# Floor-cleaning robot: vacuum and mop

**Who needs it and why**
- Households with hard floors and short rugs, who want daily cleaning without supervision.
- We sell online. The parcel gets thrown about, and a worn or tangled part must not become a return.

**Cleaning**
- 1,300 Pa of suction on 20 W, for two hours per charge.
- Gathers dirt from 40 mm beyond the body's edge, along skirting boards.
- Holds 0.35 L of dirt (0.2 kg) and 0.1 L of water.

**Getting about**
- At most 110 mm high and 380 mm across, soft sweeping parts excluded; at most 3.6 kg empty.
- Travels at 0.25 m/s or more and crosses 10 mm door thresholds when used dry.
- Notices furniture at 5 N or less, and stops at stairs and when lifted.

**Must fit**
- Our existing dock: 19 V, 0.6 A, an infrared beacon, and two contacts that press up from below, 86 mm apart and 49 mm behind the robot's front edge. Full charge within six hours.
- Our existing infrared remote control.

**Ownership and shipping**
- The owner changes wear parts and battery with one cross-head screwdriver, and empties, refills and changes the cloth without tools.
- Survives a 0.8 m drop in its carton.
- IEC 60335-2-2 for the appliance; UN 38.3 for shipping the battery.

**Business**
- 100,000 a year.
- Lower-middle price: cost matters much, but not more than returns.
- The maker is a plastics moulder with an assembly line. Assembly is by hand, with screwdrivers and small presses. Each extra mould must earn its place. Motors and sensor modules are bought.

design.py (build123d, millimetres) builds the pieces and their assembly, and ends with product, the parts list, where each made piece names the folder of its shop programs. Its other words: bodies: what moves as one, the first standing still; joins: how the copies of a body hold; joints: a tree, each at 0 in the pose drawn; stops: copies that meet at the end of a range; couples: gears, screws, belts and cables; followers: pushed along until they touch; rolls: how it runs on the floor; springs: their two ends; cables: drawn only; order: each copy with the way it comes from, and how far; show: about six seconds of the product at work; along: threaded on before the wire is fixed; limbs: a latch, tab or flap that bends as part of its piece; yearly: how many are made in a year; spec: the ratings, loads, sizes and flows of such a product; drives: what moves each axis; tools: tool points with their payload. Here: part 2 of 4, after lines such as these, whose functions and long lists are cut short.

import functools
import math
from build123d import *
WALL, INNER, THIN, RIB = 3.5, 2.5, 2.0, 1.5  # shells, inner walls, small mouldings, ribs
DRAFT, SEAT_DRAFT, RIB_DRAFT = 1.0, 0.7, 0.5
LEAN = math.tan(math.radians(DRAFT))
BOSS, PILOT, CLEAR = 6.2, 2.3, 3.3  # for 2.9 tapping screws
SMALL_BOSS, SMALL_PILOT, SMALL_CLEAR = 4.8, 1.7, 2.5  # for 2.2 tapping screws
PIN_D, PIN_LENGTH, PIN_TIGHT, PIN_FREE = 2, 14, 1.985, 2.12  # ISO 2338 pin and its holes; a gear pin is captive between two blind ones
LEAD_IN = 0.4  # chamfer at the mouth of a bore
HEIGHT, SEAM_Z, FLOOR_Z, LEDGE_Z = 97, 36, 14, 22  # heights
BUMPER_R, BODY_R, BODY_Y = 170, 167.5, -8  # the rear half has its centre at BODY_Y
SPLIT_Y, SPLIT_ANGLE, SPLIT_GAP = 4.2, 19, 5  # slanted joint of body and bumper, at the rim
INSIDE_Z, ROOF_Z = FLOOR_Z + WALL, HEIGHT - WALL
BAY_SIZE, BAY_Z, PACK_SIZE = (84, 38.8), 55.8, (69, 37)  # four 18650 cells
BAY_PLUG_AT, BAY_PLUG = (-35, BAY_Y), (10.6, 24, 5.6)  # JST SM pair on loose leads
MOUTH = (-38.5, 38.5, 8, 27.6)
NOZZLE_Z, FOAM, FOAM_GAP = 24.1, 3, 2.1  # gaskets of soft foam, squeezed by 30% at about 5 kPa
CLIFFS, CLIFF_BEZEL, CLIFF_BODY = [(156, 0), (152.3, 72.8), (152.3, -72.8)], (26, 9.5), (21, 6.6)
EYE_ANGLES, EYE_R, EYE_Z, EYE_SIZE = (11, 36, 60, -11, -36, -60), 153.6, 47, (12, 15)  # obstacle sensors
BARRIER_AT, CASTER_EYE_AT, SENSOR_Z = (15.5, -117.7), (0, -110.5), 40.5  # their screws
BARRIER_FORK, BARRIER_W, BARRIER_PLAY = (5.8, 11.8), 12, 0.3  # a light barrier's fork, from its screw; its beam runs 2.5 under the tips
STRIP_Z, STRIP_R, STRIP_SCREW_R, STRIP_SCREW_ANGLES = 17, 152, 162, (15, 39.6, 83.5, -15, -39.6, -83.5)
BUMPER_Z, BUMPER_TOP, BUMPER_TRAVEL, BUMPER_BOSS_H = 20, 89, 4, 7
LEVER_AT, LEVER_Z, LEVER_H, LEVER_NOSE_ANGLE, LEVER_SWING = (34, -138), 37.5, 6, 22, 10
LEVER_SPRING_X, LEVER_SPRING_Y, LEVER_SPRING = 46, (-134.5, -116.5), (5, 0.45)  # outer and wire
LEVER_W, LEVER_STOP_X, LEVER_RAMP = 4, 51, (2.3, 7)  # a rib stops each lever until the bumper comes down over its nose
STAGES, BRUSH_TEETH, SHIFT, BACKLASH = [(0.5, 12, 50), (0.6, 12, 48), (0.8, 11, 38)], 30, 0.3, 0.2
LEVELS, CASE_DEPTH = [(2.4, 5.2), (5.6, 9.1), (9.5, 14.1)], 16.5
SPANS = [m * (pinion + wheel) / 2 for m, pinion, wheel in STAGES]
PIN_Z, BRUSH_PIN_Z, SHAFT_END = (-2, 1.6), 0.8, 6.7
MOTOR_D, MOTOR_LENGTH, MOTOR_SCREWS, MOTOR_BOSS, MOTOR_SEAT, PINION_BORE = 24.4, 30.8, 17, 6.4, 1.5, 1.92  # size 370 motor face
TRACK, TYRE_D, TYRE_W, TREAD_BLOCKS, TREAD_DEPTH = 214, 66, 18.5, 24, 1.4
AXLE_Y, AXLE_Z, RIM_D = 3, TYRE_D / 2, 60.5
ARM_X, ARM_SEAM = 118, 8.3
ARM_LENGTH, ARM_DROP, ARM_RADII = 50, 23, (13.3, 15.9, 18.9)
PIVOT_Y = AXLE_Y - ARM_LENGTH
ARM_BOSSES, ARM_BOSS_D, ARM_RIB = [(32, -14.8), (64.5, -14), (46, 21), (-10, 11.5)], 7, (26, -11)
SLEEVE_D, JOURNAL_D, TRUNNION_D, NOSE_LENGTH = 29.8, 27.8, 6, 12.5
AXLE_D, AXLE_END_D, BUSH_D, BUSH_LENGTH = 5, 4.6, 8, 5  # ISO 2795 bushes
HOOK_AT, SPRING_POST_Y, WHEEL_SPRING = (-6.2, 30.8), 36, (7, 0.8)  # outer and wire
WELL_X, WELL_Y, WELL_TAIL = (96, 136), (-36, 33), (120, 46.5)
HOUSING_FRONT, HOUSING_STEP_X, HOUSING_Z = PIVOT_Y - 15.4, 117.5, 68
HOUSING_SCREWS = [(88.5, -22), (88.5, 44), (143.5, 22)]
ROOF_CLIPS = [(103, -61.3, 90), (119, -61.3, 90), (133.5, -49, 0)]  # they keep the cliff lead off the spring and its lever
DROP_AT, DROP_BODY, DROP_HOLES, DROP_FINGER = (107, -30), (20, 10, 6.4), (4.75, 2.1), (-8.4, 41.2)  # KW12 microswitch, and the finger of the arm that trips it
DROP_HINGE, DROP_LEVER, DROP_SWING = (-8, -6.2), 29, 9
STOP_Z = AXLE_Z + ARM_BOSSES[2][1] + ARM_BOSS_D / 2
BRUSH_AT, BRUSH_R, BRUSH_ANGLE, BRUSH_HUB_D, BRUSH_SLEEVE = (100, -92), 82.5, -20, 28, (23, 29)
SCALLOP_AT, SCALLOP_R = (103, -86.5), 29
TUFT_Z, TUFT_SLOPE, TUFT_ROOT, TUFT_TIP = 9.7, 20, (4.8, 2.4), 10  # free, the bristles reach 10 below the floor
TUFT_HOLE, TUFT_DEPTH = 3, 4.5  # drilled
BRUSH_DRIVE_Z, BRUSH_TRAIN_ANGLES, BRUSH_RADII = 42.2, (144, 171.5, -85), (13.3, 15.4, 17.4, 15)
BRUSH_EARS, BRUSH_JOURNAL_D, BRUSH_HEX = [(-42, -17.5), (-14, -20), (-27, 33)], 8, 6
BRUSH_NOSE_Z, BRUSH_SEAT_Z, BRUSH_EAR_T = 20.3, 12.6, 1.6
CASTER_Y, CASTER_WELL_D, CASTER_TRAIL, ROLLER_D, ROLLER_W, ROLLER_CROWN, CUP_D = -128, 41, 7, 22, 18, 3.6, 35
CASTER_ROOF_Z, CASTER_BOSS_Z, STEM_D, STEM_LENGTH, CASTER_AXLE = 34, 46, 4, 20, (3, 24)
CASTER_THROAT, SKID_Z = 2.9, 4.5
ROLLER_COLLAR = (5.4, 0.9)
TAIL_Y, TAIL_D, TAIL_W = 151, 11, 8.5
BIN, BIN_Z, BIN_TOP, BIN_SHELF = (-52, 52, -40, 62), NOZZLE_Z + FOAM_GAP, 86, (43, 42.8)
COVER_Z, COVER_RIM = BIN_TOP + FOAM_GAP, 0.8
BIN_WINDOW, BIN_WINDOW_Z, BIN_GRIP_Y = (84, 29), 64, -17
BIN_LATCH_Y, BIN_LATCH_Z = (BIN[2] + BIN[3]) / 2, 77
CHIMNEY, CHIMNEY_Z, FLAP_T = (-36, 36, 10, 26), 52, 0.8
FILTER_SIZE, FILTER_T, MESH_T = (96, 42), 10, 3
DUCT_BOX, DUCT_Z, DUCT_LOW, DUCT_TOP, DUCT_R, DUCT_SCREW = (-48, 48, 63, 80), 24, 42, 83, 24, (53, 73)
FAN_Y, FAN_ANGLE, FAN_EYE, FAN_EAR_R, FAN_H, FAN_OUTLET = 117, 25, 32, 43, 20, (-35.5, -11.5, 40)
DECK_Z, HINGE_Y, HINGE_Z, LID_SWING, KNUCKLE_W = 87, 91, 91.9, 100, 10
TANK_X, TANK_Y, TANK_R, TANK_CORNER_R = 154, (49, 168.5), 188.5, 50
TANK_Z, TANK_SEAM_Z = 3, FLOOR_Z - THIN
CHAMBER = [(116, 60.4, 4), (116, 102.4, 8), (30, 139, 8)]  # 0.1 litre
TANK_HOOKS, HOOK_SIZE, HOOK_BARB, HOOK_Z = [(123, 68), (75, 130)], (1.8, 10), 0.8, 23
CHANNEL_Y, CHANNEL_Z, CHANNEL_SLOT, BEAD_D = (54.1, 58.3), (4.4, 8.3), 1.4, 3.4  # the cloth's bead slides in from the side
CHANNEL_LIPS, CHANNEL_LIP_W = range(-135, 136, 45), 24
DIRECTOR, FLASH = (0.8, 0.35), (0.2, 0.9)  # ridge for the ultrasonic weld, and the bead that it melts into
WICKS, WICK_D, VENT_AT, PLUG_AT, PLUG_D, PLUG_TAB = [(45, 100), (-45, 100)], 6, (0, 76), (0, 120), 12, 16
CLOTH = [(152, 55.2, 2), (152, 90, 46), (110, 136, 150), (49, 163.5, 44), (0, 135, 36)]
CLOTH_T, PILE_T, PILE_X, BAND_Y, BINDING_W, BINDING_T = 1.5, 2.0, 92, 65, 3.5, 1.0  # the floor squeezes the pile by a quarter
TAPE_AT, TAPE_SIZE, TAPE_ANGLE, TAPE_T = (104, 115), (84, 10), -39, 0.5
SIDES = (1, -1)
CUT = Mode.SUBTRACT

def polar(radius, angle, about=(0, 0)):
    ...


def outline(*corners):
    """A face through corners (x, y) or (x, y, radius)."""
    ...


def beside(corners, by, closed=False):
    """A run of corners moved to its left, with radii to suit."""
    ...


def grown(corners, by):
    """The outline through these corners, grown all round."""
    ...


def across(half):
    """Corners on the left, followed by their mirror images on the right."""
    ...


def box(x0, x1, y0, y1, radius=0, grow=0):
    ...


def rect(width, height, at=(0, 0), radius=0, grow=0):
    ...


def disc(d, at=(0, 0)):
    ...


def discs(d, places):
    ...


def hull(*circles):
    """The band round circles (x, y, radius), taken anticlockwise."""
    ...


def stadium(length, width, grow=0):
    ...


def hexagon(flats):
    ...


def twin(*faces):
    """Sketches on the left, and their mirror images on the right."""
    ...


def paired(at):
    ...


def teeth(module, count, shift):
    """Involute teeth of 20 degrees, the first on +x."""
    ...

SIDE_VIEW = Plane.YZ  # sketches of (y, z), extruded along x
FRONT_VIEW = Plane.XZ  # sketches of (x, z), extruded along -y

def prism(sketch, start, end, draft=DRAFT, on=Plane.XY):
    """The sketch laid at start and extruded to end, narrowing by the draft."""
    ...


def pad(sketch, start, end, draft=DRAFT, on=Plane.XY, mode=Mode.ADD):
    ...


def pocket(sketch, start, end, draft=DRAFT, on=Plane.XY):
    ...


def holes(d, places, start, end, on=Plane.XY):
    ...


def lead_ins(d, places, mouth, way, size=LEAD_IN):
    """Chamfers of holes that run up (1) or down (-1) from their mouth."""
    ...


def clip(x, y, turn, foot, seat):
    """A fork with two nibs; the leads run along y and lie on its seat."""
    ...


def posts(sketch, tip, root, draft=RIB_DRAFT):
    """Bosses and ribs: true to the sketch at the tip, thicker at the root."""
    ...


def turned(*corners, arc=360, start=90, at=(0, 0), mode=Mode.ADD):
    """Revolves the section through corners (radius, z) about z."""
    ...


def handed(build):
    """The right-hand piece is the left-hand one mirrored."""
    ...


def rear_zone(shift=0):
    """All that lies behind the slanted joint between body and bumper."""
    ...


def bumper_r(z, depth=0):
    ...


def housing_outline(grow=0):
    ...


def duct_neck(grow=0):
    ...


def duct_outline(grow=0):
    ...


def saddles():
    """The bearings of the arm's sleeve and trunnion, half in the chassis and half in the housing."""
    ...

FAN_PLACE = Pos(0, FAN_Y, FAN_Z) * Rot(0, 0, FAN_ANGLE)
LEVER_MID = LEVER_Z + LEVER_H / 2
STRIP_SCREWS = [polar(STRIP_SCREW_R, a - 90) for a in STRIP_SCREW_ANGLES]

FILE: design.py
def make_bumper_strip():
    rim = BUMPER_R - WALL - 0.2
    with BuildPart() as p:
        turned((STRIP_R, BUMPER_Z), (STRIP_R + 0.3, STRIP_Z), (BUMPER_R - 1.3, STRIP_Z, 1.2), (BUMPER_R - 1, BUMPER_Z), arc=200, start=170)
        for a, b in ((-79, -44), (-35, -19), (19, 35), (44, 79)):  # ribs that locate it in the bumper
            turned((rim - 1.3, BUMPER_Z - 0.5), (rim, BUMPER_Z - 0.5), (rim - 0.1, BUMPER_Z + RIB), (rim - 1.2, BUMPER_Z + RIB), arc=b - a, start=a - 90)
        pocket(rear_zone(-SPLIT_GAP), STRIP_Z - 1, BUMPER_Z + 3, 0)
        # Notches at the cliff sensors, and scallops that carry the brush bowls on
        pocket([outline(*across([(19.5, -148), (18, -153), (15.5, -159.7, 7)])),
                *twin(outline((153.8, 5), (153.2, -23.5, 4), (158.5, -27.5, 6), (152.5, -54.5, 7), (140, -57), (140, 5)))], STRIP_Z - 1, BUMPER_Z + 3, 0)
        for at in paired(SCALLOP_AT):
            turned((0, STRIP_Z - 0.5), (SCALLOP_R + 3.6, STRIP_Z - 0.5), (SCALLOP_R, BUMPER_Z - 0.8), (SCALLOP_R, BUMPER_Z + 0.5), (0, BUMPER_Z + 0.5), at=at, mode=CUT)
        pocket(discs(5.2, STRIP_SCREWS), STRIP_Z, STRIP_Z + 1.2)
        holes(SMALL_CLEAR, STRIP_SCREWS, STRIP_Z, BUMPER_Z)
    return p.part


LEVER_NOSE = polar(bumper_r(LEVER_MID, WALL) - 2.55, LEVER_NOSE_ANGLE - 90, (-LEVER_AT[0], -LEVER_AT[1]))
FLAG_Y, FLAG_REACH, FLAG_Z, FLAG_H, FLAG_T = BARRIER_AT[1] - LEVER_AT[1] + 0.7, 8.9, 3.4, 6.5, 1.4


@handed
def make_bumper_lever():
    """Its nose bears on the bumper, and the flag on its tail enters a light barrier; z = 0 is its middle."""
    elbow, seat = (22, 1.5), LEVER_SPRING_Y[0] - LEVER_AT[1]
    with BuildPart() as p:
        pad(disc(10), -LEVER_H / 2, LEVER_H / 2, 0)
        pad([box(0, elbow[0], seat - LEVER_W, seat), hull((*elbow, 2), (*LEVER_NOSE, 2.5)), box(-2, 1, 0, FLAG_Y + FLAG_T / 2)], -1.4, 1.4, 0)
        pad(rect(6, 2, (LEVER_SPRING_X - LEVER_AT[0], seat - 1)), -2.8, 2.8, 0)
        pad(rect(2.6, 6, (LEVER_SPRING_X - LEVER_AT[0], seat), 0.8), -1.2, 1.2, 0)
        pad(box(-2, 1, FLAG_Y - FLAG_T / 2, FLAG_Y + FLAG_T / 2), 0, FLAG_Z, 0)
        pad(box(-FLAG_REACH, 1, FLAG_Y - FLAG_T / 2, FLAG_Y + FLAG_T / 2), FLAG_Z, FLAG_Z + FLAG_H, RIB_DRAFT)
        holes(BOSS + 0.3, [(0, 0)], -LEVER_H, LEVER_H)
    return p.part


# ---------------------------------------------------------------- gears, with z = 0 at the motor's face
def make_motor_pinion():
    """It is pressed on until the shaft meets the floor of its bore."""
    low = LEVELS[0][0] - 0.2
    with BuildPart() as p:
        pad(teeth(*STAGES[0][:2], SHIFT), low, SHAFT_END + 1.2, 0)
        holes(PINION_BORE, [(0, 0)], low, SHAFT_END)
        lead_ins(PINION_BORE, [(0, 0)], low, 1, 0.3)
    return p.part


def make_cluster(stage):
    """The wheel of one stage with the pinion of the next."""
    (module, _, wheel), (low, high), end = STAGES[stage], LEVELS[stage], LEVELS[stage + 1][1] + 0.1
    with BuildPart() as p:
        pad(teeth(module, wheel, -SHIFT), low, high, 0)
        pad(teeth(*STAGES[stage + 1][:2], SHIFT), high, end, 0)
        pocket(disc(module * (wheel - 7)) - disc(6), low, high - 1.8, 5)
        holes(PIN_FREE, [(0, 0)], 0, CASE_DEPTH)
        lead_ins(PIN_FREE, [(0, 0)], low, 1)
    return p.part


def make_wheel_gear():
    (module, _, wheel), (low, high) = STAGES[2], LEVELS[2]
    with BuildPart() as p:
        pad(teeth(module, wheel, -SHIFT), low, high, 0)
        pocket(disc(module * (wheel - 7)) - disc(8.4), high, low + THIN, 5)
        posts(disc(8), THIN + 0.2, low + 0.5, DRAFT)
        pocket(disc(AXLE_END_D + 0.85), THIN + 0.2, high - 7.5, 2)
        holes(AXLE_END_D - 0.08, [(0, 0)], 0, CASE_DEPTH)
        lead_ins(AXLE_END_D - 0.08, [(0, 0)], high - 7.5, 1, 0.3)
    return p.part


def make_brush_gear():
    """Gear, journal and hexagon in one; a pin steadies its upper end."""
    (low, high), seat, shoulder = LEVELS[2], BRUSH_DRIVE_Z - BRUSH_SEAT_Z, BRUSH_DRIVE_Z - BRUSH_NOSE_Z + 1.2
    with BuildPart() as p:
        pad(teeth(STAGES[2][0], BRUSH_TEETH, -SHIFT), low, high, 0)
        pocket(disc(STAGES[2][0] * (BRUSH_TEETH - 7)) - disc(7), low, high - THIN, 5)
        pad(disc(12), high, high + 0.2, 0)
        pad(disc(BRUSH_JOURNAL_D), high, shoulder, RIB_DRAFT)
        pad(hexagon(BRUSH_HEX), shoulder, seat, RIB_DRAFT)
        chamfer(p.faces().sort_by(Axis.Z)[-1].edges(), LEAD_IN)
        holes(PIN_TIGHT, [(0, 0)], low, BRUSH_PIN_Z + PIN_LENGTH)
        lead_ins(PIN_TIGHT, [(0, 0)], low, 1, 0.3)
        holes(PILOT, [(0, 0)], seat, BRUSH_PIN_Z + PIN_LENGTH + 1.5)
    return p.part


def arm_train():
    """Centres of motor, clusters and axle: the first cluster stands high, so that the arm clears the floor."""
    rest = SPANS[1] + SPANS[2]
    first = polar(SPANS[0], math.degrees(math.acos((SPANS[0] ** 2 + ARM_LENGTH ** 2 - rest ** 2) / (2 * SPANS[0] * ARM_LENGTH))))
    return [(0, 0), first, polar(SPANS[1], math.degrees(math.atan2(-first[1], ARM_LENGTH - first[0])), first), (ARM_LENGTH, 0)]


def brush_train():
    second = polar(STAGES[2][0] * (STAGES[2][1] + BRUSH_TEETH) / 2, BRUSH_TRAIN_ANGLES[0])
    first = polar(SPANS[1], BRUSH_TRAIN_ANGLES[1], second)
    return [polar(SPANS[0], BRUSH_TRAIN_ANGLES[2], first), first, second, (0, 0)]


def motor_turn(train):
    """The motor's screws stand square to the first stage."""
    return math.degrees(math.atan2(train[1][1] - train[0][1], train[1][0] - train[0][0])) + 90


def motor_screws(train):
    return [polar(s * MOTOR_SCREWS / 2, motor_turn(train), train[0]) for s in SIDES]


def motor_face(train):
    """Bosses and holes of the wall that carries the motor; each pin is pressed two diameters deep, down to its floor."""
    pad(disc(5, train[1]), 1, LEVELS[0][0] - 0.15, 0)
    posts(disc(5, train[1]), PIN_Z[0] - 1.2, 1, DRAFT)
    posts(disc(5, train[2]), LEVELS[1][0] - 0.15, 1)
    for at, z, (low, _) in zip(train[1:], PIN_Z, LEVELS):
        holes(PIN_TIGHT, [at], z, low)
        lead_ins(PIN_TIGHT, [at], low - 0.15, -1, 0.3)
    holes(MOTOR_BOSS + 0.1, train[:1], 0, THIN)
    lead_ins(MOTOR_BOSS + 0.1, train[:1], 0, 1)
    holes(2.8, motor_screws(train), 0, THIN)
    holes(5.3, motor_screws(train), MOTOR_SEAT, THIN)


def far_face(train):
    """Bosses of the wall opposite, which slip over the pins."""
    posts(disc(5, train[1]), LEVELS[1][1] + 0.25, CASE_DEPTH - 1)
    pad(disc(5, train[2]), LEVELS[2][1] + 0.25, CASE_DEPTH - 1, 0)
    for at, z, (_, high), size in zip(train[1:], PIN_Z, LEVELS[1:], (0.6, 0.3)):
        holes(PIN_D + 0.05, [at], high, z + PIN_LENGTH + 0.1)
        lead_ins(PIN_D + 0.05, [at], high + 0.25, 1, size)


# ---------------------------------------------------------------- wheel arm: x to the rear, y up, z outward
def arm_outline(grow=0):
    pivot, first, _, axle = arm_train()
    circles = [(*at, r + grow) for at, r in zip((pivot, first, axle), ARM_RADII)]
    with BuildSketch() as s:
        add([hull(*circles[:2]), hull(*circles[1:])])
    return s.face()


def arm_shell(end):
    """One half of the case, from the seam to its closed end."""
    floor = end + math.copysign(THIN, ARM_SEAM - end)
    pad(arm_outline(), ARM_SEAM, end)
    pocket(arm_outline(-THIN), ARM_SEAM, floor)
    pad(discs(ARM_BOSS_D, ARM_BOSSES), ARM_SEAM, end, SEAT_DRAFT)


@handed
def make_arm_case():
    train, step = arm_train(), WELL_X[0] + 0.45 - ARM_X
    on_floor = lambda ahead: polar(math.hypot(ahead, INSIDE_Z - AXLE_Z), math.degrees(math.atan2(INSIDE_Z - AXLE_Z, ahead)) + ARM_DROP)
    with BuildPart() as p:
        pad(disc(SLEEVE_D), ARM_SEAM, step, SEAT_DRAFT)
        arm_shell(0)
        # Lap, spring lever with its finger, drop stop, motor sleeve and axle nose
        pad(arm_outline(-1.1) - arm_outline(-THIN) - discs(ARM_BOSS_D + 0.4, ARM_BOSSES), ARM_SEAM, ARM_SEAM + 1)
        pad([hull((*HOOK_AT, 3.2), (-1.5, 15, 6.5)) - arm_outline(-0.5) - discs(5, ARM_BOSSES), hull((*HOOK_AT, 3), (*DROP_FINGER, 2)),
             outline(on_floor(8), on_floor(13), (18, -8), (9, -6)) - arm_outline(-0.5)], ARM_SEAM, ARM_SEAM - INNER, 0)
        pad(Pos(*ARM_RIB) * rect(RIB, 5) - arm_outline(-0.5), ARM_SEAM, 0.5)
        pad(disc(JOURNAL_D), step, step - 3.5)
        pocket(disc(MOTOR_D + 0.2), 0, step - 4, -SEAT_DRAFT)
        lead_ins(MOTOR_D + 0.8, train[:1], step - 3.5, 1, 0.3)
        posts(disc(BUSH_D + 4, train[3]), -NOSE_LENGTH, 1, DRAFT)
        motor_face(train)
        for mouth, way in ((-NOSE_LENGTH, 1), (THIN, -1)):
            pocket(disc(BUSH_D - 0.02, train[3]), mouth, mouth + way * BUSH_LENGTH, SEAT_DRAFT)
            lead_ins(BUSH_D - 0.02, train[3:], mouth, way)
        pocket(disc(AXLE_D + 2, train[3]), THIN, -NOSE_LENGTH)
        pocket(discs(SMALL_PILOT + 0.08, ARM_BOSSES), ARM_SEAM, THIN, SEAT_DRAFT)
        holes(2.4, [HOOK_AT], 0, ARM_SEAM)
    return p.part


@handed
def make_arm_cover():
    train, shoulder = arm_train(), WELL_X[1] - 0.3 - ARM_X
    with BuildPart() as p:
        arm_shell(CASE_DEPTH)
        # Lap, pin bosses and trunnion
        pocket(arm_outline(-1) - discs(ARM_BOSS_D, ARM_BOSSES), ARM_SEAM, ARM_SEAM + 1.2, 0)
        far_face(train)
        pad(disc(11), CASE_DEPTH - 1, shoulder, 0)
        pad(disc(TRUNNION_D), shoulder, shoulder + 2.9, 0)
        pocket(disc(3), CASE_DEPTH - THIN, shoulder + 1.2)
        pocket(discs(4.7, ARM_BOSSES), CASE_DEPTH, ARM_SEAM + 1.8, RIB_DRAFT)
        holes(SMALL_CLEAR, ARM_BOSSES, ARM_SEAM, CASE_DEPTH)
    return p.part


WHEEL_Z = TRACK / 2 - ARM_X
AXLE_ENDS, AXLE_STEPS = (WHEEL_Z - TYRE_W / 2, LEVELS[2][1]), (-NOSE_LENGTH - 0.2, THIN + 0.2)


def axle_profile():
    (z0, z3), (z1, z2), end, journal = AXLE_ENDS, AXLE_STEPS, AXLE_END_D / 2, AXLE_D / 2 - 0.03
    return [(0, z0), (end - 0.4, z0), (end, z0 + 0.6), (end, z1), (journal, z1 + 0.4), (journal, z2 - 0.4), (end, z2), (end, z3 - 0.6), (end - 0.4, z3), (0, z3)]


def make_axle():  # both ends are knurled; flat anvils press hub and gear on until they are flush with them
    with BuildPart() as p:
        turned(*axle_profile())
    return p.part


def make_wheel_hub():
    """z = 0 is the middle of the tyre."""
    face, back, boss = -TYRE_W / 2, TYRE_W / 2, AXLE_STEPS[0] - WHEEL_Z
    with BuildPart() as p:
        for end in (back, face):  # six lugs key the tyre round the rim and across it
            pad(disc(RIM_D), 0, end, SEAT_DRAFT)
            pad([Rot(0, 0, 60 * k + 30) * rect(2.4, 6, (RIM_D / 2 - 0.6, 0)) for k in range(6)], 0, end / 3)
        pocket(disc(RIM_D - 4.6), back, face + 3)
        pocket(disc(RIM_D - 7.4) - disc(14), face, face + 0.7, 30)
        # Boss and spokes
        posts(disc(9.5), boss, face + 2)
        posts([Rot(0, 0, 60 * k) * box(4, RIM_D / 2 - 1.5, -0.7, 0.7) for k in range(6)], boss - 0.5, face + 2)
        holes(AXLE_END_D - 0.07, [(0, 0)], face, boss)
        lead_ins(AXLE_END_D - 0.07, [(0, 0)], boss, -1)
    return p.part


def make_tyre():
    """A row of chevrons between two rows of slanted blocks, moulded on to the hub."""
    crest, half, base, bore = TYRE_D / 2, TYRE_W / 2, TYRE_D / 2 - TREAD_DEPTH, RIM_D / 2 - 0.5
    tread = [(crest - 1.2, half), (crest - 0.25, half - 1), (crest - 0.05, 4.6), (base, 4.4), (base, 3.5), (crest, 3.3)]
    chevron = outline((-0.2, 0), (-2.2, 4), (-0.4, 4), (1.3, 0.6), (3.4, 0.6), (3.4, -0.6), (1.3, -0.6), (-0.4, -4), (-2.2, -4))
    slants = [outline((-0.2, s * 4), (1.6, s * 4), (-0.6, s * (half + 1)), (-2.4, s * (half + 1))) for s in SIDES]
    with BuildPart() as p:
        turned((bore, half), *tread, *[(r, -z) for r, z in tread[::-1]], (bore, -half), start=2)
        with PolarLocations(0, TREAD_BLOCKS):
            pocket(chevron, base + 0.1, crest + 1, 0, SIDE_VIEW)
        with PolarLocations(0, TREAD_BLOCKS, 180 / TREAD_BLOCKS):
            pocket(slants, base + 0.1, crest + 1, 0, SIDE_VIEW)
        add(make_wheel_hub(), mode=CUT)
    return p.part


SPRING_X, SPRING_Z = ARM_X + ARM_SEAM - INNER / 2, AXLE_Z + HOOK_AT[1]
SPRING_Y = (PIVOT_Y + HOOK_AT[0] + 5.7, SPRING_POST_Y - 4.2)  # ends of the coils; the hooks reach on to the arm's hole and round the post


def housing_skin(grow):
    """Tall over the tyre; low over the arm."""
    return (prism(housing_outline(grow), AXLE_Z, STOP_Z + grow)
            + prism(box(WELL_X[0], HOUSING_STEP_X + 0.6, WELL_Y[0], WELL_TAIL[1], 1.5 + grow, grow), AXLE_Z, HOUSING_Z + grow))


DROP_Z, ROOF_CLIP_Z = HOUSING_Z + INNER, STOP_Z + INNER + 1.2
DROP_PEG, DROP_SCREW = [(DROP_AT[0] - s * DROP_HOLES[0], DROP_AT[1] + DROP_HOLES[1]) for s in SIDES]


def make_wheel_housing(side=1):
    post = (SPRING_X, SPRING_POST_Y)
    with BuildPart() as p:
        add(housing_skin(INNER))
        pad([hull((x, y, 4), (x + math.copysign(5, 116 - x), y - 0.4 * max(y - 38, 0), 4.5)) for x, y in HOUSING_SCREWS], AXLE_Z, AXLE_Z + INNER)
        add(housing_skin(0), mode=CUT)
        posts(disc(7, post), SPRING_Z - 0.6, STOP_Z + 1)
        pad(disc(5, post), SPRING_Z - 1, SPRING_Z + 0.6, 0)
        add([clip(*at, STOP_Z + 1, ROOF_CLIP_Z) for at in ROOF_CLIPS])
        # Peg and screw boss of the drop switch
        pad(disc(2.3, DROP_PEG), DROP_Z - 0.5, DROP_Z + 3)
        posts(disc(SMALL_BOSS, DROP_SCREW), DROP_Z - 8.5, HOUSING_Z + 1)
        holes(SMALL_PILOT, [DROP_SCREW], DROP_Z, DROP_Z - 7.3)
        add(saddles(), mode=CUT)
        pocket(box(SPRING_X - 2, SPRING_X + 2, PIVOT_Y - 11.5, PIVOT_Y + 12, 1), STOP_Z - 0.5, STOP_Z + 3, 0)
        holes(PILOT, [post], STOP_Z - 1, SPRING_Z + 1)
        holes(CLEAR, HOUSING_SCREWS, AXLE_Z, AXLE_Z + INNER)
        if side < 0:
            mirror(about=Plane.YZ, mode=Mode.REPLACE)
    return p.part


def make_spring(size, length):
    with BuildPart() as p:
        pad(disc(size[0]) - disc(size[0] - 2 * size[1]), 0, length, 0)
    return p.part


# ---------------------------------------------------------------- side brush drive: z points down from the motor's face
def brush_outline(grow=0):
    return hull(*[(*at, r + grow) for at, r in zip(brush_train(), BRUSH_RADII)][::-1])


def brush_ears():
    middle = brush_train()[2]
    return [hull((u, v, 3.8), (u + (middle[0] - u) * 0.35, v + (middle[1] - v) * 0.35, 5.5)) for u, v in BRUSH_EARS]


@handed
def make_brush_case():
    train, nose = brush_train(), BRUSH_DRIVE_Z - BRUSH_NOSE_Z
    with BuildPart() as p:
        pad(brush_outline(), THIN, CASE_DEPTH)
        pad(brush_ears(), THIN, THIN + BRUSH_EAR_T, 0)
        pocket(brush_outline(-THIN), THIN, CASE_DEPTH - THIN)
        pad(disc(12.2), CASE_DEPTH, nose)
        far_face(train)
        pocket(disc(BRUSH_JOURNAL_D + 0.2), CASE_DEPTH - THIN, nose, RIB_DRAFT)
        lead_ins(BRUSH_JOURNAL_D + 0.2, train[3:], CASE_DEPTH - THIN, 1)
        holes(CLEAR, BRUSH_EARS, THIN, THIN + BRUSH_EAR_T)
    return p.part


@handed
def make_brush_lid():
    train = brush_train()
    with BuildPart() as p:
        pad([brush_outline(), *brush_ears()], THIN, 0, 0)
        pad(brush_outline(-THIN - 0.1) - brush_outline(-THIN - 1.1) - [disc(2 * BRUSH_RADII[1] - 3, train[1]), *discs(7, motor_screws(train))], THIN, THIN + 1.5, 0)
        posts(disc(5), LEVELS[1][0] - 0.4, 1)
        motor_face(train)
        holes(PIN_FREE, train[3:], BRUSH_PIN_Z - 0.1, CASE_DEPTH)
        lead_ins(PIN_FREE, train[3:], LEVELS[1][0] - 0.4, -1)
        holes(CLEAR, BRUSH_EARS, 0, THIN)
    return p.part


def make_felt_washer():
    with BuildPart() as p:
        pad(disc(BRUSH_JOURNAL_D + 6.4) - disc(BRUSH_JOURNAL_D), 0, 1.5, 0)
    return p.part


TUFT_PLANE = (Pos(BRUSH_SLEEVE[0], 0, TUFT_Z) * Rot(0, TUFT_SLOPE, 0) * SIDE_VIEW.location)
ARM_RUN = [(9, 14.4), (19.5, 13.6, 4), (BRUSH_SLEEVE[0] + 0.3, TUFT_Z + 0.4)]


def tuft_sleeve(start, end):
    return prism(rect(6.4, 4.6, radius=1.2), start, end, 0, Plane(TUFT_PLANE))[0]


def make_brush_hub(drilled=True):
    rim, seat, sleeve = BRUSH_NOSE_Z - 1.4, BRUSH_SEAT_Z, BRUSH_SLEEVE[1] - BRUSH_SLEEVE[0]
    dome = [(7, seat - 3.4), (BRUSH_HUB_D / 2, seat - 1.2, 3.2), (BRUSH_HUB_D / 2 - 0.15, rim)]
    with BuildPart() as p:
        turned((0, seat - 3.4), *dome, (0, rim))
        with PolarLocations(0, 3):
            pad(outline(*beside(ARM_RUN, 1), *beside(ARM_RUN, -1)[::-1]), -2.6, 2.6, 0, FRONT_VIEW)
            add(tuft_sleeve(-1, sleeve) & prism(box(BRUSH_SLEEVE[0], BRUSH_R, -4, 4), 0, rim, 0)[0])
            if drilled:
                holes(TUFT_HOLE, [(0, 0)], sleeve - TUFT_DEPTH, sleeve + 1, Plane(TUFT_PLANE))
        pad(Rot(0, 0, -62) * outline((7, -5.5), (18, -1.6), (21, -3.4), (21.8, 0), (21, 3.4), (18, 1.6), (7, 5.5)), seat - 1.2, seat + 1.2, 0)  # spur
        pad(disc(13.4), seat - 3.4, seat - 4, 35)  # ring round the screw
        turned((5.6, seat + 0.2), (11.6, seat + 1.6, 2), (BRUSH_HUB_D / 2 - 1.8, rim), (5.4, rim), mode=CUT)
        pocket(hexagon(BRUSH_HEX + 0.12), rim, seat, RIB_DRAFT)
        pocket(disc(9.4), seat - 4, seat - 1.4)
        holes(CLEAR, [(0, 0)], seat - 2, seat)
    return p.part


def make_tuft():
    """Straight nylon bristles in a barbed ferrule, as the floor bends them: their last 13 mm lie on it."""
    root, socket, slope, r = BRUSH_SLEEVE[1] - BRUSH_SLEEVE[0], Plane(TUFT_PLANE), math.radians(TUFT_SLOPE), 0.3
    with BuildPart() as p:
        pad(disc(TUFT_HOLE + 0.1), root - TUFT_DEPTH + 1, root + 0.3, 0, socket)
        pad(rect(*TUFT_ROOT, radius=0.3), root + 0.3, root + 1.1, 0, socket)
        strands = []
        for k in range(-6, 7):
            start = socket.from_local_coords((k / 3, 0.8 * (k % 3 - 1), root + 0.7))
            tip = Vector(BRUSH_R - 0.5 * (k % 2), k * TUFT_TIP / 12, r)
            way = Vector(tip.X - start.X, tip.Y - start.Y).normalized()
            down, landing = way * math.cos(slope) - Vector(0, 0, math.sin(slope)), Vector(start.X, start.Y, r) + way * ((start.Z - r) / math.tan(slope / 2))
            strands.append(Solid.sweep(Face(Wire.make_circle(r, Plane(start, z_dir=down))), Wire([Edge.make_tangent_arc(start, down, landing), Edge.make_line(landing, tip)])))
        add(strands)
    return p.part


# ---------------------------------------------------------------- caster, about its stem
CUP_TOP = CASTER_ROOF_Z - 1


def roller_room(grow):
    """The barrel of the roller in plan."""
    arc = ((ROLLER_W / 2) ** 2 + ROLLER_CROWN ** 2) / (2 * ROLLER_CROWN)
    front, back = discs(2 * (arc + grow), [(0, s * (arc - ROLLER_D / 2) - CASTER_TRAIL) for s in SIDES])
    return (front & back & rect(ROLLER_W + 2 * grow, CUP_D + 10)).face()


def make_caster_cup():
    axle, mouth, arch = (-CASTER_TRAIL, ROLLER_D / 2), 5.5, ROLLER_D + 1.2
    bowl = [(0, 14), (CUP_D / 2 - 0.4, 14, 9), (CUP_D / 2, CUP_TOP)]
    with BuildPart() as p:
        turned(*bowl, (0, CUP_TOP))
        pad([outline(*across([(7, -16), (14.4, -11, 5), (14.4, 0, 6), (0, 8, 13)])), roller_room(1.9)], CUP_TOP, mouth, SEAT_DRAFT)
        for x in (-7.5, 0, 7.5):  # ribs that lead when it runs, and skid up a step; their ramp runs on below the housing's mouth
            reach = math.sqrt((CUP_D / 2) ** 2 - x * x)
            with BuildPart():
                pad(outline((1, SKID_Z), (5.5, SKID_Z), (reach - 0.5, FLOOR_Z + 0.5, 6), (reach - 0.2, 26), (1, 26)), x - 1, x + 1, 0, SIDE_VIEW)
                pad(rect(1.1, CUP_D + 2, (x, 0)), SKID_Z - 1, 27, -SEAT_DRAFT, mode=Mode.INTERSECT)
        # Cored from above round the stem's boss
        turned(*beside(bowl, THIN)[:2], (CUP_D / 2 - THIN + 0.3, CUP_TOP), (0, CUP_TOP), mode=CUT)
        pad(roller_room(1.9) & disc(CUP_D - 1), 15, arch + 1.8)
        posts(disc(8.4), CUP_TOP, arch + 1)
        pocket(roller_room(0.57), SKID_Z, arch, SEAT_DRAFT)
        pocket(rect(ROLLER_W + 2 * ROLLER_COLLAR[1], ROLLER_COLLAR[0], (0, axle[0]), grow=0.35), SKID_Z, axle[1] + ROLLER_COLLAR[0] / 2 + 0.4, SEAT_DRAFT)
        holes(STEM_D - 0.08, [(0, 0)], CUP_TOP, arch + 1.8)
        lead_ins(STEM_D - 0.08, [(0, 0)], CUP_TOP, -1)
        holes(4.4, [(0, -9.5)], arch - 1, arch + 2)
        # Keyhole slots into which the axle snaps
        span, d = CASTER_AXLE[1] / 2 + 0.2, CASTER_AXLE[0]
        throat = outline(*across([(CASTER_THROAT / 2, 0), (CASTER_THROAT / 2, -1.2), (d / 2 + 0.2, -3), (d / 2 + 0.3, mouth - axle[1])]))
        pocket([disc(d + 0.05, axle), Pos(*axle) * throat], -span, span, 0, SIDE_VIEW)
    return p.part


def make_caster_roller():
    half, radius = ROLLER_W / 2, ROLLER_D / 2
    with BuildPart() as p:
        with BuildSketch(Plane.XZ):
            with BuildLine():
                ThreePointArc((radius - ROLLER_CROWN, -half), (radius, 0), (radius - ROLLER_CROWN, half))
                Polyline((radius - ROLLER_CROWN, half), (0, half), (0, -half), (radius - ROLLER_CROWN, -half))
            make_face()
        revolve(axis=Axis.Z)
        for s in SIDES:  # cored from both ends
            turned((3.5, s), (radius - 5.1, s), (radius - 4.9, s * half), (3.3, s * half), mode=CUT)
            pad(disc(ROLLER_COLLAR[0]), s * half, s * (half + ROLLER_COLLAR[1]))
            pocket(disc(CASTER_AXLE[0] + 0.15), 0, s * (half + ROLLER_COLLAR[1]), -SEAT_DRAFT)
    return p.part


def stem_profile():
    r = STEM_D / 2
    return [(0, -STEM_LENGTH), (r - 0.4, -STEM_LENGTH), (r, 0.6 - STEM_LENGTH), (r, 0), (3.4, 0), (3.4, 1.2), (3.1, 1.5), (0, 1.5)]


def make_caster_stem():  # its tip is knurled
    with BuildPart() as p:
        turned(*stem_profile())
    return p.part


# ---------------------------------------------------------------- bin and air path
def bin_back(z, depth=0):
    """y of the bin's rear wall."""
    return BIN[3] - depth - (BIN_TOP - z) * LEAN


def behind_bin(depth, z=BIN_WINDOW_Z):
    """A place that leans with the bin's rear wall, with its z pointing forward."""
    return Pos(0, bin_back(z, depth), z) * Rot(90 - DRAFT, 0, 0)


def window_core(depth, start, end):
    return prism(rect(*BIN_WINDOW, radius=3), start, end, -DRAFT, Plane(behind_bin(depth)))


FILTER_DEPTH = THIN + FOAM_GAP
MESH_FACE = FILTER_DEPTH + FILTER_T + MESH_T
GUIDE_Y = bin_back(BIN_TOP, MESH_FACE + 2.5)


def make_bin():
    shelf_y, shelf_z = BIN_SHELF
    x0, x1, y0, y1 = CHIMNEY
    with BuildPart() as p:
        pad(box(*BIN, 4), BIN_TOP, BIN_Z)
        pad(twin(rect(2, 14, (BIN[1], BIN_LATCH_Y))), BIN_TOP, BIN_LATCH_Z, 0)
        pocket(box(*BIN, 2, -THIN), BIN_TOP, BIN_Z + THIN)
        # Shelf and guides of the filters, and the inlet chimney with a ledge for the flap
        add(prism(box(BIN[0], BIN[1], shelf_y - THIN, BIN[3]), BIN_Z + 1, shelf_z)[0] & prism(box(*BIN, 3, -1), BIN_TOP, BIN_Z)[0])
        pocket(box(BIN[0] - 2, BIN[1] + 2, shelf_y, BIN[3] + 2), BIN_Z, shelf_z - THIN)
        posts(twin(box(BIN[1] - 7, BIN[1] - 1.7, GUIDE_Y, GUIDE_Y + 1.3), box(FILTER_SIZE[0] / 2 + 0.45, BIN[1] - 1.7, GUIDE_Y, GUIDE_Y + 8)), BIN_TOP - 0.5, shelf_z - 1)
        pad(box(x0, x1, y0, y1 + 7, 3, 1.8), BIN_Z + 1, CHIMNEY_Z)
        pocket(box(*CHIMNEY, 1.5), BIN_Z, CHIMNEY_Z)
        pocket(box(x0, x1, y1 + 3.5, y1 + 7, 1), BIN_Z, CHIMNEY_Z - THIN)
        add(window_core(THIN + 0.2, 0, -3), mode=CUT)
    return p.part


def latch_reliefs():
    """The room between each latch and the bin, open at the top."""
    x, low = BIN[1] + 1.15, BIN_LATCH_Z - 0.05
    relief = outline((x - 1.6, COVER_Z + THIN), (x - 1.2, low), (x, low), (x + 0.2, COVER_Z + THIN))
    return prism(twin(relief), -BIN_LATCH_Y - 4.5, -BIN_LATCH_Y + 4.5, 0, FRONT_VIEW)


def make_bin_cover():
    x, grip = BIN[1] + 1.15, BIN_WINDOW_Z + FILTER_SIZE[1] / 2 - 2
    with BuildPart() as p:
        latch = outline((x - 0.85, COVER_Z), (x - 0.85, BIN_LATCH_Z - 0.6), (x + 0.4, BIN_LATCH_Z - 3.2), (x + 1.2, BIN_LATCH_Z - 3.2), (x + 1.6, COVER_Z))
        pad(twin(latch), -BIN_LATCH_Y - 5, -BIN_LATCH_Y + 5, 0, FRONT_VIEW)
        pad(rect(4 * x, 9, (0, BIN_LATCH_Y)), COVER_Z, BIN_LATCH_Z - 4, mode=Mode.INTERSECT)
        pad([box(*BIN, 4 + COVER_RIM, COVER_RIM), *twin(box(BIN[1] - 1, x + 1.6, BIN_LATCH_Y - 8, BIN_LATCH_Y + 8, 1))], COVER_Z, COVER_Z + THIN, 0)
        with BuildPart():  # a wedge that presses the filters on their gasket, and ribs that keep them down
            y = bin_back(COVER_Z, MESH_FACE)
            pad(twin(box(30, 30 + RIB, y - 1, y + MESH_T + FILTER_T - 2)), COVER_Z, grip + 2.5)
            pad(box(-43, 43, y - THIN, y), COVER_Z, grip - 3)
            pocket(outline((y - 0.05, grip), (y - 1.2, grip - 3.1), (y + 1, grip - 3.1)), -44, 44, 0, SIDE_VIEW)
        lip = [(BIN[0] + 2.9, GUIDE_Y - 0.25), (BIN[0] + 2.9, BIN[2] + 2.9, 1.5), (BIN[1] - 2.9, BIN[2] + 2.9, 1.5), (BIN[1] - 2.9, GUIDE_Y - 0.25)]
        with BuildPart():  # a lip that locates it, with a lead-in
            pad(outline(*beside(lip, 0.7), *beside(lip, -0.7)[::-1]), COVER_Z + 0.5, BIN_TOP - 3)
            pad(box(*BIN, 1.4, -3), BIN_TOP - 3, COVER_Z + 1, -25, mode=Mode.INTERSECT)
        add(latch_reliefs(), mode=CUT)
    return p.part


def make_flap():
    with BuildPart() as p:
        pad(box(CHIMNEY[0] - 1, CHIMNEY[1] + 1, CHIMNEY[2] - 1, CHIMNEY[3] + 8, 2), 0, FLAP_T, 0)
    return p.part


def make_mouth_gasket():
    with BuildPart() as p:
        pad(box(*MOUTH, 4, 2.2) - box(*MOUTH, 1.5, -1.3), 0, FOAM, 0)
    return p.part


def make_window_gasket():
    with BuildPart() as p:
        pad(rect(*BIN_WINDOW, radius=5, grow=4) - rect(*BIN_WINDOW, radius=3), 0, FOAM, 0)
    return p.part


def make_cover_gasket():
    with BuildPart() as p:
        pad(box(*BIN, 4 + COVER_RIM, COVER_RIM) - box(*BIN, 1.8, COVER_RIM - 3), 0, FOAM, 0)
    return p.part


def make_duct_gasket():
    with BuildPart() as p:
        pad(duct_outline(0.5) - duct_outline(-THIN - 0.5), 0, FOAM, 0)
    return p.part

def make_fan_gasket():
    with BuildPart() as p:
        pad(disc(FAN_EYE + 12) - disc(FAN_EYE), 0, FOAM, 0)
    return p.part


def make_fan_pad():
    with BuildPart() as p:
        pad(disc(10) - disc(CLEAR), 0, THIN, 0)
    return p.part


def duct_ears():
    return twin(box(DUCT_BOX[1] - 1, DUCT_SCREW[0] + 4, DUCT_SCREW[1] - 4, DUCT_SCREW[1] + 4, 1))


def make_inlet_duct():
    """A hood on the chassis' curb, from the bin's window down and back under the fan."""
    screws = paired(DUCT_SCREW)
    with BuildPart() as p:
        pad(duct_neck(), DUCT_Z, DUCT_LOW)
        pad(box(*DUCT_BOX, 4), DUCT_Z, DUCT_TOP)
        pad(duct_ears(), DUCT_Z + 4, DUCT_Z + 4 + THIN, 0)
        pocket(duct_neck(-THIN), DUCT_Z, DUCT_LOW - THIN)
        pocket(box(*DUCT_BOX, 2, -THIN), DUCT_Z, DUCT_TOP - THIN)
        holes(FAN_EYE, [(0, FAN_Y)], DUCT_LOW - THIN, DUCT_LOW)
        add(window_core(-FOAM_GAP - THIN - 0.2, 0, 3), mode=CUT)
        holes(CLEAR, screws, DUCT_Z, DUCT_Z + 8)
    return p.part


def skirt_room():
    """The inside of the rear skirt, as the exhaust duct sees it."""
    return EXHAUST_PLACE.inverse() * prism(disc(2 * (BODY_R - WALL - 1.7), (0, BODY_Y)), SEAM_Z, DECK_Z, 0)[0]


EXHAUST_PLACE = FAN_PLACE * Pos(FAN_OUTLET[2] - 7, (FAN_OUTLET[0] + FAN_OUTLET[1]) / 2, FAN_H / 2) * SIDE_VIEW.location


def make_exhaust_duct():
    """A socket on the fan's outlet, along z; its end follows the skirt."""
    size = (FAN_OUTLET[1] - FAN_OUTLET[0], FAN_H)
    with BuildPart() as p:
        pad(rect(*size, radius=3, grow=1.7), 0, 70, RIB_DRAFT)
        pocket(rect(*size, radius=1.5), 0, 7, SEAT_DRAFT)
        pocket(rect(*size, radius=1.5, grow=-0.5), 7, 70, RIB_DRAFT)
        add(skirt_room(), mode=Mode.INTERSECT)
    return p.part


# ---------------------------------------------------------------- water tank and cloth
def tank_outline(grow=0):
    front, back = TANK_Y
    with BuildSketch() as s:
        add(disc(2 * (TANK_R + grow), (0, back - TANK_R)))
        add(box(-TANK_X, TANK_X, front, back + 10, grow=grow), mode=Mode.INTERSECT)
        fillet([v for v in s.vertices() if v.Y > front + 20], TANK_CORNER_R + grow)
        fillet([v for v in s.vertices() if v.Y < front + 10], 5 + grow)
    return s.face()


TAPE_PLACES = [Pos(s * TAPE_AT[0], TAPE_AT[1]) * Rot(0, 0, s * TAPE_ANGLE) for s in SIDES]


def hook_reliefs():
    """The room under each barb, open through the floor; a ramp of 45 degrees lets go under the thumb."""
    relief = lambda x: outline((x - 0.3, TANK_Z), (x + HOOK_BARB + 1.4, TANK_Z), (x + HOOK_BARB + 0.3, HOOK_Z + HOOK_BARB), (x + HOOK_BARB, HOOK_Z + HOOK_BARB), (x, HOOK_Z))
    taper = lambda x, y: prism(rect(4 * x, HOOK_SIZE[1], (0, y)), HOOK_Z + 1, TANK_Z - 1, -3)[0]
    return [(s & taper(x, y)).solid() for x, y in TANK_HOOKS for s in prism(twin(relief(x)), -y - HOOK_SIZE[1], -y + HOOK_SIZE[1], 0, FRONT_VIEW)]


def tail_slot(top):
    return prism(rect(TAIL_W + 0.9, TAIL_D + 1.6, (0, TAIL_Y)), TANK_Z - 1, top, RIB_DRAFT)


def channel_lips():
    return [box(x - CHANNEL_LIP_W / 2, x + CHANNEL_LIP_W / 2, CHANNEL_Y[0] + CHANNEL_SLOT, CHANNEL_Y[1]) for x in CHANNEL_LIPS]


def lip_windows():
    """The room over each lip of the channel, open through its roof."""
    return prism(channel_lips(), CHANNEL_Z[0], CHANNEL_Z[1] + RIB + 0.2, -3)


def make_tank_base(welded=True):
    """As moulded, its rim and the wall of its chamber carry an energy director, which the weld melts into a bead of flash."""
    floor, tail, (width, height) = TANK_Z + THIN, (0, TAIL_Y), DIRECTOR
    with BuildPart() as p:
        pad(tank_outline(), TANK_SEAM_Z, TANK_Z)
        fillet(p.edges().group_by(Axis.Z)[0], 1.5)
        pocket(tank_outline(-THIN), TANK_SEAM_Z, floor)
        pad(box(6 - TANK_X, TANK_X - 6, TANK_Y[0] + 2.4, CHANNEL_Y[0], 1), TANK_Z + 0.5, TANK_Z - 1.8, 15)  # rail ahead of the cloth
        # Channel of the cloth's bead, open at both ends, with a row of lips under the bead
        pad(box(1 - TANK_X, TANK_X - 1, CHANNEL_Y[0] - RIB, CHANNEL_Y[1] + RIB), floor - 0.5, CHANNEL_Z[1] + RIB)
        pocket(box(-TANK_X - 1, TANK_X + 1, *CHANNEL_Y, grow=0.05), TANK_Z, CHANNEL_Z[1])
        pad([face.moved(Pos(0, shift)) for face in channel_lips() for shift in (0, 0.5)], CHANNEL_Z[0], TANK_Z, 0)
        add(lip_windows(), mode=CUT)
        # Frame and bearings of the tail roller
        pad([rect(15, 16, tail, 1), rect(19.4, 7, tail, 1)], TANK_Z + 0.5, TANK_Z - 1, 5)
        posts([rect(12.6, 16, tail, 1), rect(18, 5.6, tail, 1)], TANK_SEAM_Z - 3, floor - 0.5)
        add(tail_slot(TANK_SEAM_Z), mode=CUT)
        pocket(rect(PIN_LENGTH + 0.4, PIN_D + 0.05, tail), TAIL_D / 2 - PIN_D / 2, TANK_SEAM_Z, -RIB_DRAFT)
        # Water chamber with baffles, wick seats, tape recesses and snap hooks
        posts(grown(across(CHAMBER), 1.6) - grown(across(CHAMBER), 0), TANK_SEAM_Z, floor - 0.5)
        posts([rect(1.3, 36, (x, 84)) for x in (-78, -26, 26, 78)], TANK_SEAM_Z, floor - 0.5)
        pad(discs(WICK_D + 3, WICKS), floor - 0.5, floor + 0.8, 0)
        holes(WICK_D - 0.4, WICKS, TANK_Z, floor + 1)
        holes(1, [VENT_AT], TANK_Z, floor)  # lets air in while the cloth under it is dry
        pocket([at * stadium(*TAPE_SIZE, 0.4) for at in TAPE_PLACES], TANK_Z, TANK_Z + TAPE_T, 0)
        for x, y in TANK_HOOKS:
            with BuildPart():
                back, barb = x - HOOK_SIZE[0], x + HOOK_BARB
                hook = outline((back - 0.4, floor), (barb, floor), (barb, HOOK_Z + 1.2), (x - 0.6, HOOK_Z + 4), (back + 0.2, HOOK_Z + 4))
                pad(twin(hook), -y - HOOK_SIZE[1], -y + HOOK_SIZE[1], 0, FRONT_VIEW)
                pad(rect(4 * x, HOOK_SIZE[1] - 0.1, (0, y)), floor, HOOK_Z + 4.5, mode=Mode.INTERSECT)
        add(hook_reliefs(), mode=CUT)
        if welded:
            pad([grown(across(CHAMBER), 0.4) - grown(across(CHAMBER), -FLASH[0]), tank_outline(0.4 - THIN) - tank_outline(-THIN - FLASH[0])], TANK_SEAM_Z, TANK_SEAM_Z - FLASH[1], 0)
        else:
            pad([grown(across(CHAMBER), 0.8 + width / 2) - grown(across(CHAMBER), 0.8 - width / 2), tank_outline(width / 2 - 1) - tank_outline(-width / 2 - 1)],
                TANK_SEAM_Z, TANK_SEAM_Z + height, 40)
    return p.part


def make_tank_top():
    with BuildPart() as p:
        pad(tank_outline(), TANK_SEAM_Z, FLOOR_Z)
        pad(tank_outline(-THIN - 0.2) - tank_outline(-THIN - 1.4), TANK_SEAM_Z, TANK_SEAM_Z - 1.5, 0)
        for half, top in ((34, FLOOR_Z + 5), (2.5, FLOOR_Z + 16)):  # rear rim and thumb tab
            turned((TANK_R - 2.9, FLOOR_Z - 1), (TANK_R - 0.6, FLOOR_Z - 1), (TANK_R - 0.9, top), (TANK_R - 2.6, top), arc=2 * half, start=90 - half, at=(0, TANK_Y[1] - TANK_R))
        posts(twin(box(TAIL_W / 2 + 0.7, PIN_LENGTH / 2, TAIL_Y - 0.9, TAIL_Y + 0.9)), TAIL_D / 2 + PIN_D / 2, TANK_SEAM_Z + 0.5)
        recess = lambda grow: Pos(*PLUG_AT) * hull((0, 0, PLUG_D / 2 + 3.2 + grow), (0, -PLUG_TAB, 6 + grow))
        pad(recess(THIN), TANK_SEAM_Z + 0.5, TANK_SEAM_Z - 1.5, 0)
        pocket(recess(0), FLOOR_Z - 1.6, FLOOR_Z, 0)
        holes(PLUG_D, [PLUG_AT], TANK_SEAM_Z - 2, FLOOR_Z)
        pocket(twin(*[box(x - HOOK_SIZE[0] - 1.2, x + HOOK_BARB + 0.3, y - HOOK_SIZE[1] / 2 - 0.4, y + HOOK_SIZE[1] / 2 + 0.4) for x, y in TANK_HOOKS]), TANK_SEAM_Z, FLOOR_Z, 0)
    return p.part


def make_fill_plug():
    r = PLUG_D / 2 + 0.3
    with BuildPart() as p:
        turned((0, -1.4), (r - 2, -1.4), (r - 1.8, -4), (r - 0.6, -4), (r, -2.8), (r, 0), (r + 2.3, 0), (r + 2.3, 1.3, 0.5), (0, 1.3))
        pad(box(-3.5, 3.5, -PLUG_TAB, -r, 2), 0, 1.2, 0)  # pull tab
    return p.part


def make_tail_roller():
    half, radius = TAIL_W / 2, TAIL_D / 2
    with BuildPart() as p:
        with BuildSketch(Plane.XZ):
            with BuildLine():
                ThreePointArc((radius - 1.6, -half), (radius, 0), (radius - 1.6, half))
                Polyline((radius - 1.6, half), (PIN_D / 2 + 0.1, half), (PIN_D / 2 + 0.1, -half), (radius - 1.6, -half))
            make_face()
        revolve(axis=Axis.Z)
    return p.part


def cloth_outline(grow=0):
    return grown(across(CLOTH), grow)


def make_cloth():
    with BuildPart() as p:
        pad(cloth_outline(), 0, CLOTH_T, 0)
    return p.part


def make_cloth_pile():
    with BuildPart() as p:
        pad(cloth_outline(-BINDING_W) & box(-PILE_X, PILE_X, BAND_Y, 200), 0, PILE_T, 0)
    return p.part


def make_cloth_binding():
    with BuildPart() as p:
        pad(cloth_outline() - cloth_outline(-BINDING_W) - box(-200, 200, 0, BAND_Y), 0, BINDING_T, 0)
    return p.part


# ---------------------------------------------------------------- bought parts
def make_screw(d, length, head, height, washer=0, tapping=True):
    """A pan head with a cross recess, on z = 0."""
    tip = [(d / 10, -length), (d / 2, 0.8 * d - length)] if tapping else [(d / 2 - 0.3, -length), (d / 2, 0.3 - length)]
    rim = [(washer / 2, 0), (washer / 2, 0.8), (head / 2, 0.9)] if washer else [(head / 2, 0)]
    with BuildPart() as p:
        turned((0, -length), *tip, (d / 2, 0), *rim, (head / 2, height, height / 2), (0, height))
        cross_recess(head, height)
    return p.part


def cross_recess(head, top):
    for plane in (SIDE_VIEW, FRONT_VIEW):
        pocket(outline((-0.3 * head, top + 0.01), (-0.08 * head, top - 0.3 * head), (0.08 * head, top - 0.3 * head), (0.3 * head, top + 0.01)), -0.06 * head, 0.06 * head, 0, plane)


def make_countersunk_screw(d=2.6, length=10, head=5.2):
    with BuildPart() as p:
        turned((0, -length), (d / 10, -length), (d / 2, 0.8 * d - length), (d / 2, (d - head) / 2), (head / 2, 0), (0, 0))
        cross_recess(head, 0)
    return p.part


def make_pin(d, length):
    with BuildPart() as p:
        Cylinder(d / 2, length, align=(Align.CENTER, Align.CENTER, Align.MIN))
        chamfer(p.edges().filter_by(GeomType.CIRCLE), min(d / 10, length / 15))
    return p.part


def make_bush():
    with BuildPart() as p:
        pad(disc(BUSH_D) - disc(AXLE_D + 0.02), 0, BUSH_LENGTH, 0)
        chamfer(p.edges().filter_by(GeomType.CIRCLE), 0.3)
    return p.part


def make_motor(encoder):
    """Can, magnets and end cap; a wheel motor has a Hall board on its tail."""
    r, back, bore = MOTOR_D / 2, -MOTOR_LENGTH, PIN_D / 2 + 0.03
    with BuildPart() as p:
        turned((bore, 1.5), (MOTOR_BOSS / 2, 1.5), (MOTOR_BOSS / 2, 0), (r, 0, 1), (r, back), (3.2, back), (3.2, back - 1.5), (bore, back - 1.5),
               (bore, back + 2), (r - 0.9, back + 2), (r - 0.9, back + 7), (8.3, back + 7), (8.3, -4), (6, -4), (6, -2), (bore, -2))
        holes(2.5, paired((MOTOR_SCREWS / 2, 0)), 0, -3)
        pad(twin(rect(0.6, 2.4, (9.4, 0))), back, back - 4.5, 0)
        if encoder:
            pad(disc(MOTOR_D - 1) - disc(7), back - 2, back - 3.2, 0)
            pad([rect(4, 1.6, (0, -9)), rect(11, 3.6, (0, 9.4))], back - 3, back - 7.5, 0)
    return p.part


def make_rotor(encoder):
    back = -MOTOR_LENGTH
    tail = [(0, back - 7), (6.5, back - 7), (6.5, back - 4), (PIN_D / 2, back - 4)] if encoder else [(0, back - 1), (PIN_D / 2, back - 1)]
    with BuildPart() as p:
        turned(*tail, (PIN_D / 2, back + 2.15), (2.6, back + 2.15), (2.6, back + 8), (7.9, back + 8), (7.9, -6), (2.6, -6), (2.6, -2.15), (PIN_D / 2, -2.15),
               (PIN_D / 2, SHAFT_END - 0.5), (PIN_D / 2 - 0.3, SHAFT_END), (0, SHAFT_END))
        pocket([Rot(0, 0, 120 * k) * box(6, 9, -0.8, 0.8) for k in range(3)], back + 8, -6, 0)
    return p.part


def make_fan():
    """Volute with its inlet below, its outlet along +x, and the motor on top."""
    y0, y1, end = FAN_OUTLET
    with BuildPart() as p:
        pad(disc(66, (-0.5, -2)), 0, FAN_H, 0)
        pad(box(y0, y1, 0, FAN_H, 1.5), 0, end, 0, SIDE_VIEW)
        pad(hull((FAN_EAR_R, 0, 5), (-FAN_EAR_R, 0, 5)), THIN - 0.3, 2 * THIN - 0.3, 0)
        pad(disc(34), FAN_H, FAN_H + 11, 2)
        pad(rect(6, 10, (19, 0)), FAN_H, FAN_H + 5, 0)
        pocket(disc(63, (-0.5, -2)), RIB, FAN_H - RIB, 0)
        pocket(box(y0 + RIB, y1 - RIB, RIB, FAN_H - RIB), 0, end, 0, SIDE_VIEW)
        holes(FAN_EYE - 2, [(0, 0)], 0, RIB)
        holes(3.06, [(0, 0)], FAN_H - RIB, FAN_H + 3)
        holes(24, [(0, 0)], FAN_H + 2, FAN_H + 9)
        holes(CLEAR, paired((FAN_EAR_R, 0)), 0, FAN_H)
    return p.part


def make_impeller():
    top = FAN_H - RIB - 0.2
    with BuildPart() as p:
        turned((0, 9), (3, 9), (8, top - 2.2), (28, top - 2.2), (28, top - 1), (3, top - 1), (3, top), (1.5, top), (1.5, FAN_H + 2.2), (11.5, FAN_H + 2.2), (11.5, FAN_H + 8.5), (0, FAN_H + 8.5))
        with PolarLocations(0, 9):
            pad(hull((14, 0, 0.5), (23.5, -14, 0.5)), 3, top - 2, 0)
        pad(disc(56) - disc(FAN_EYE - 2), 2.4, 3.4, 0)
    return p.part


def make_battery():
    length, side = PACK_SIZE
    with BuildPart() as p:
        pad(rect(side, side, radius=9.2), -length / 2, length / 2, 0, SIDE_VIEW)
    return p.part


def make_battery_connector():
    """The pack's plug, latched in the socket of the board's lead."""
    width, length, height = BAY_PLUG
    with BuildPart() as p:
        pad(box(-width / 2, width / 2, -length / 6, length / 2), 0, height, 0)
        pad(rect(width - 1.2, length), 0.6, height - 0.6, 0)
        pad(outline((-8, height + 1.8), (-8, height + 1), (-2, height), (3, height), (3, height + 0.8)), -2, 2, 0, SIDE_VIEW)
    return p.part


def make_drop_switch():
    """z = 0 is its middle; the terminals point to the rear."""
    (length, width, height), (x, y) = DROP_BODY, DROP_HINGE
    with BuildPart() as p:
        pad([rect(length, width), box(x - 1, x + 1, y + 0.6, 0)], -height / 2, height / 2, 0)
        pad([rect(0.5, 3.6, (u, width / 2 + 1.7)) for u in (-8, 0, 8)], -1.2, 1.2, 0)
        holes(2.4, paired(DROP_HOLES), -height, height)
    return p.part


def make_drop_lever():
    with BuildPart() as p:
        pad([disc(1.1), box(0, DROP_LEVER, -0.15, 0.15)], -2, 2, 0)
    return p.part


def make_switch():
    with BuildPart() as p:
        pad(rect(21, 15), 0, 2, 0)
        pad(rect(19, 12.7), 0, -11, 0)
        pad(twin(rect(0.8, 4.8, (3.5, 0))), -11, -17.1, 0)
        pad(outline((-7.8, 2), (7.8, 2), (8.3, 3), (0, 3.6), (-8.3, 5)), -5, 5, 0, FRONT_VIEW)
    return p.part


def make_switch_boot():
    with BuildPart() as p:
        pad(rect(26, 19, radius=2.5), 0, 3, 8)
        pad(rect(21, 15, radius=2), 3, 6, 12)
        pocket(rect(21, 15, grow=-0.3), 0, 2.1, 0)
        pocket(rect(18, 11.6, radius=1), 2, 5.3, 0)
    return p.part


def make_cliff_sensor():
    """Emitter and receiver on a strip of board, with a light wall between them."""
    with BuildPart() as p:
        pad(rect(*CLIFF_BODY, grow=-1.2), 5.5, 9, 0)
        pad(rect(1.4, CLIFF_BODY[1] - 2.6), 0.4, 5.5, 0)
        with Locations((6.8, 0), (-6.8, 0)):
            turned((0, 0.8), (1.5, 0.8, 1.4), (1.5, 5.5), (0, 5.5))
        pad(rect(9, 3.6), 9, 12, 0)
    return p.part


def make_obstacle_sensor():
    width, height = EYE_SIZE
    with BuildPart() as p:
        pad([rect(width, 3), box(-8.5, 8.5, -3, -1.05), box(-8.5, 8.5, 1.05, 3.4)], 0, height, 0)
        pad(rect(9, 4, (0, 5)), 4, 10, 0)
        pad([disc(3, (-5, 9.5)), disc(3, (5, 9.5)), disc(4, (0, 5))], 3, 4.6, 8, FRONT_VIEW)
    return p.part


def make_light_barrier():
    half = BARRIER_W / 2
    with BuildPart() as p:
        pad([box(-3.2, BARRIER_FORK[1], -3.2, 3.2, 1), box(*BARRIER_FORK, -half, half)], 0, RIB, 0)
        pad([box(*BARRIER_FORK, 2.5, half), box(*BARRIER_FORK, -half, -2.5)], RIB, 9.5, 0)
        holes(SMALL_CLEAR, [(0, 0)], 0, RIB)
    return p.part


def make_caster_sensor():
    with BuildPart() as p:
        pad(box(-5, 5, -11.5, 3.2, 1), 0, RIB, 0)
        pad(rect(5.6, 4, (0, CASTER_Y + 9.5 - CASTER_EYE_AT[1]), 1), 0, CASTER_ROOF_Z + 0.5 - SENSOR_Z, 0)
        pad(rect(8, 4, (0, -8)), RIB, 6, 0)
        holes(SMALL_CLEAR, [(0, 0)], 0, RIB)
    return p.part


def make_pleated_filter():
    width, pleats = FILTER_SIZE[0] - 11, 18
    folds = [(width * (k / pleats / 2 - 0.5), 1 if k % 2 else FILTER_T - 1.8) for k in range(2 * pleats + 1)]
    with BuildPart() as p:
        pad(rect(*FILTER_SIZE, radius=1) - rect(*FILTER_SIZE, grow=-6), 0, FILTER_T, 0)
        pad(outline(*folds, *[(x, z + 0.9) for x, z in folds[::-1]]), 2 - FILTER_SIZE[1] / 2, FILTER_SIZE[1] / 2 - 2, 0, FRONT_VIEW)
    return p.part


def make_mesh_filter():
    with BuildPart() as p:
        pad(rect(*FILTER_SIZE, radius=1), 0, MESH_T, 0)
        with GridLocations(45.5, 19.5, 2, 2):
            pocket(rect(43.5, 17.5), 0, MESH_T - 0.4, 0)
            pocket([rect(2.2, 17.5, (2.9 * k, 0)) for k in range(-7, 8)], 0, MESH_T, 0)  # the weave
    return p.part


def make_wick():
    with BuildPart() as p:
        pad(disc(WICK_D), 0, 7, 0)
    return p.part
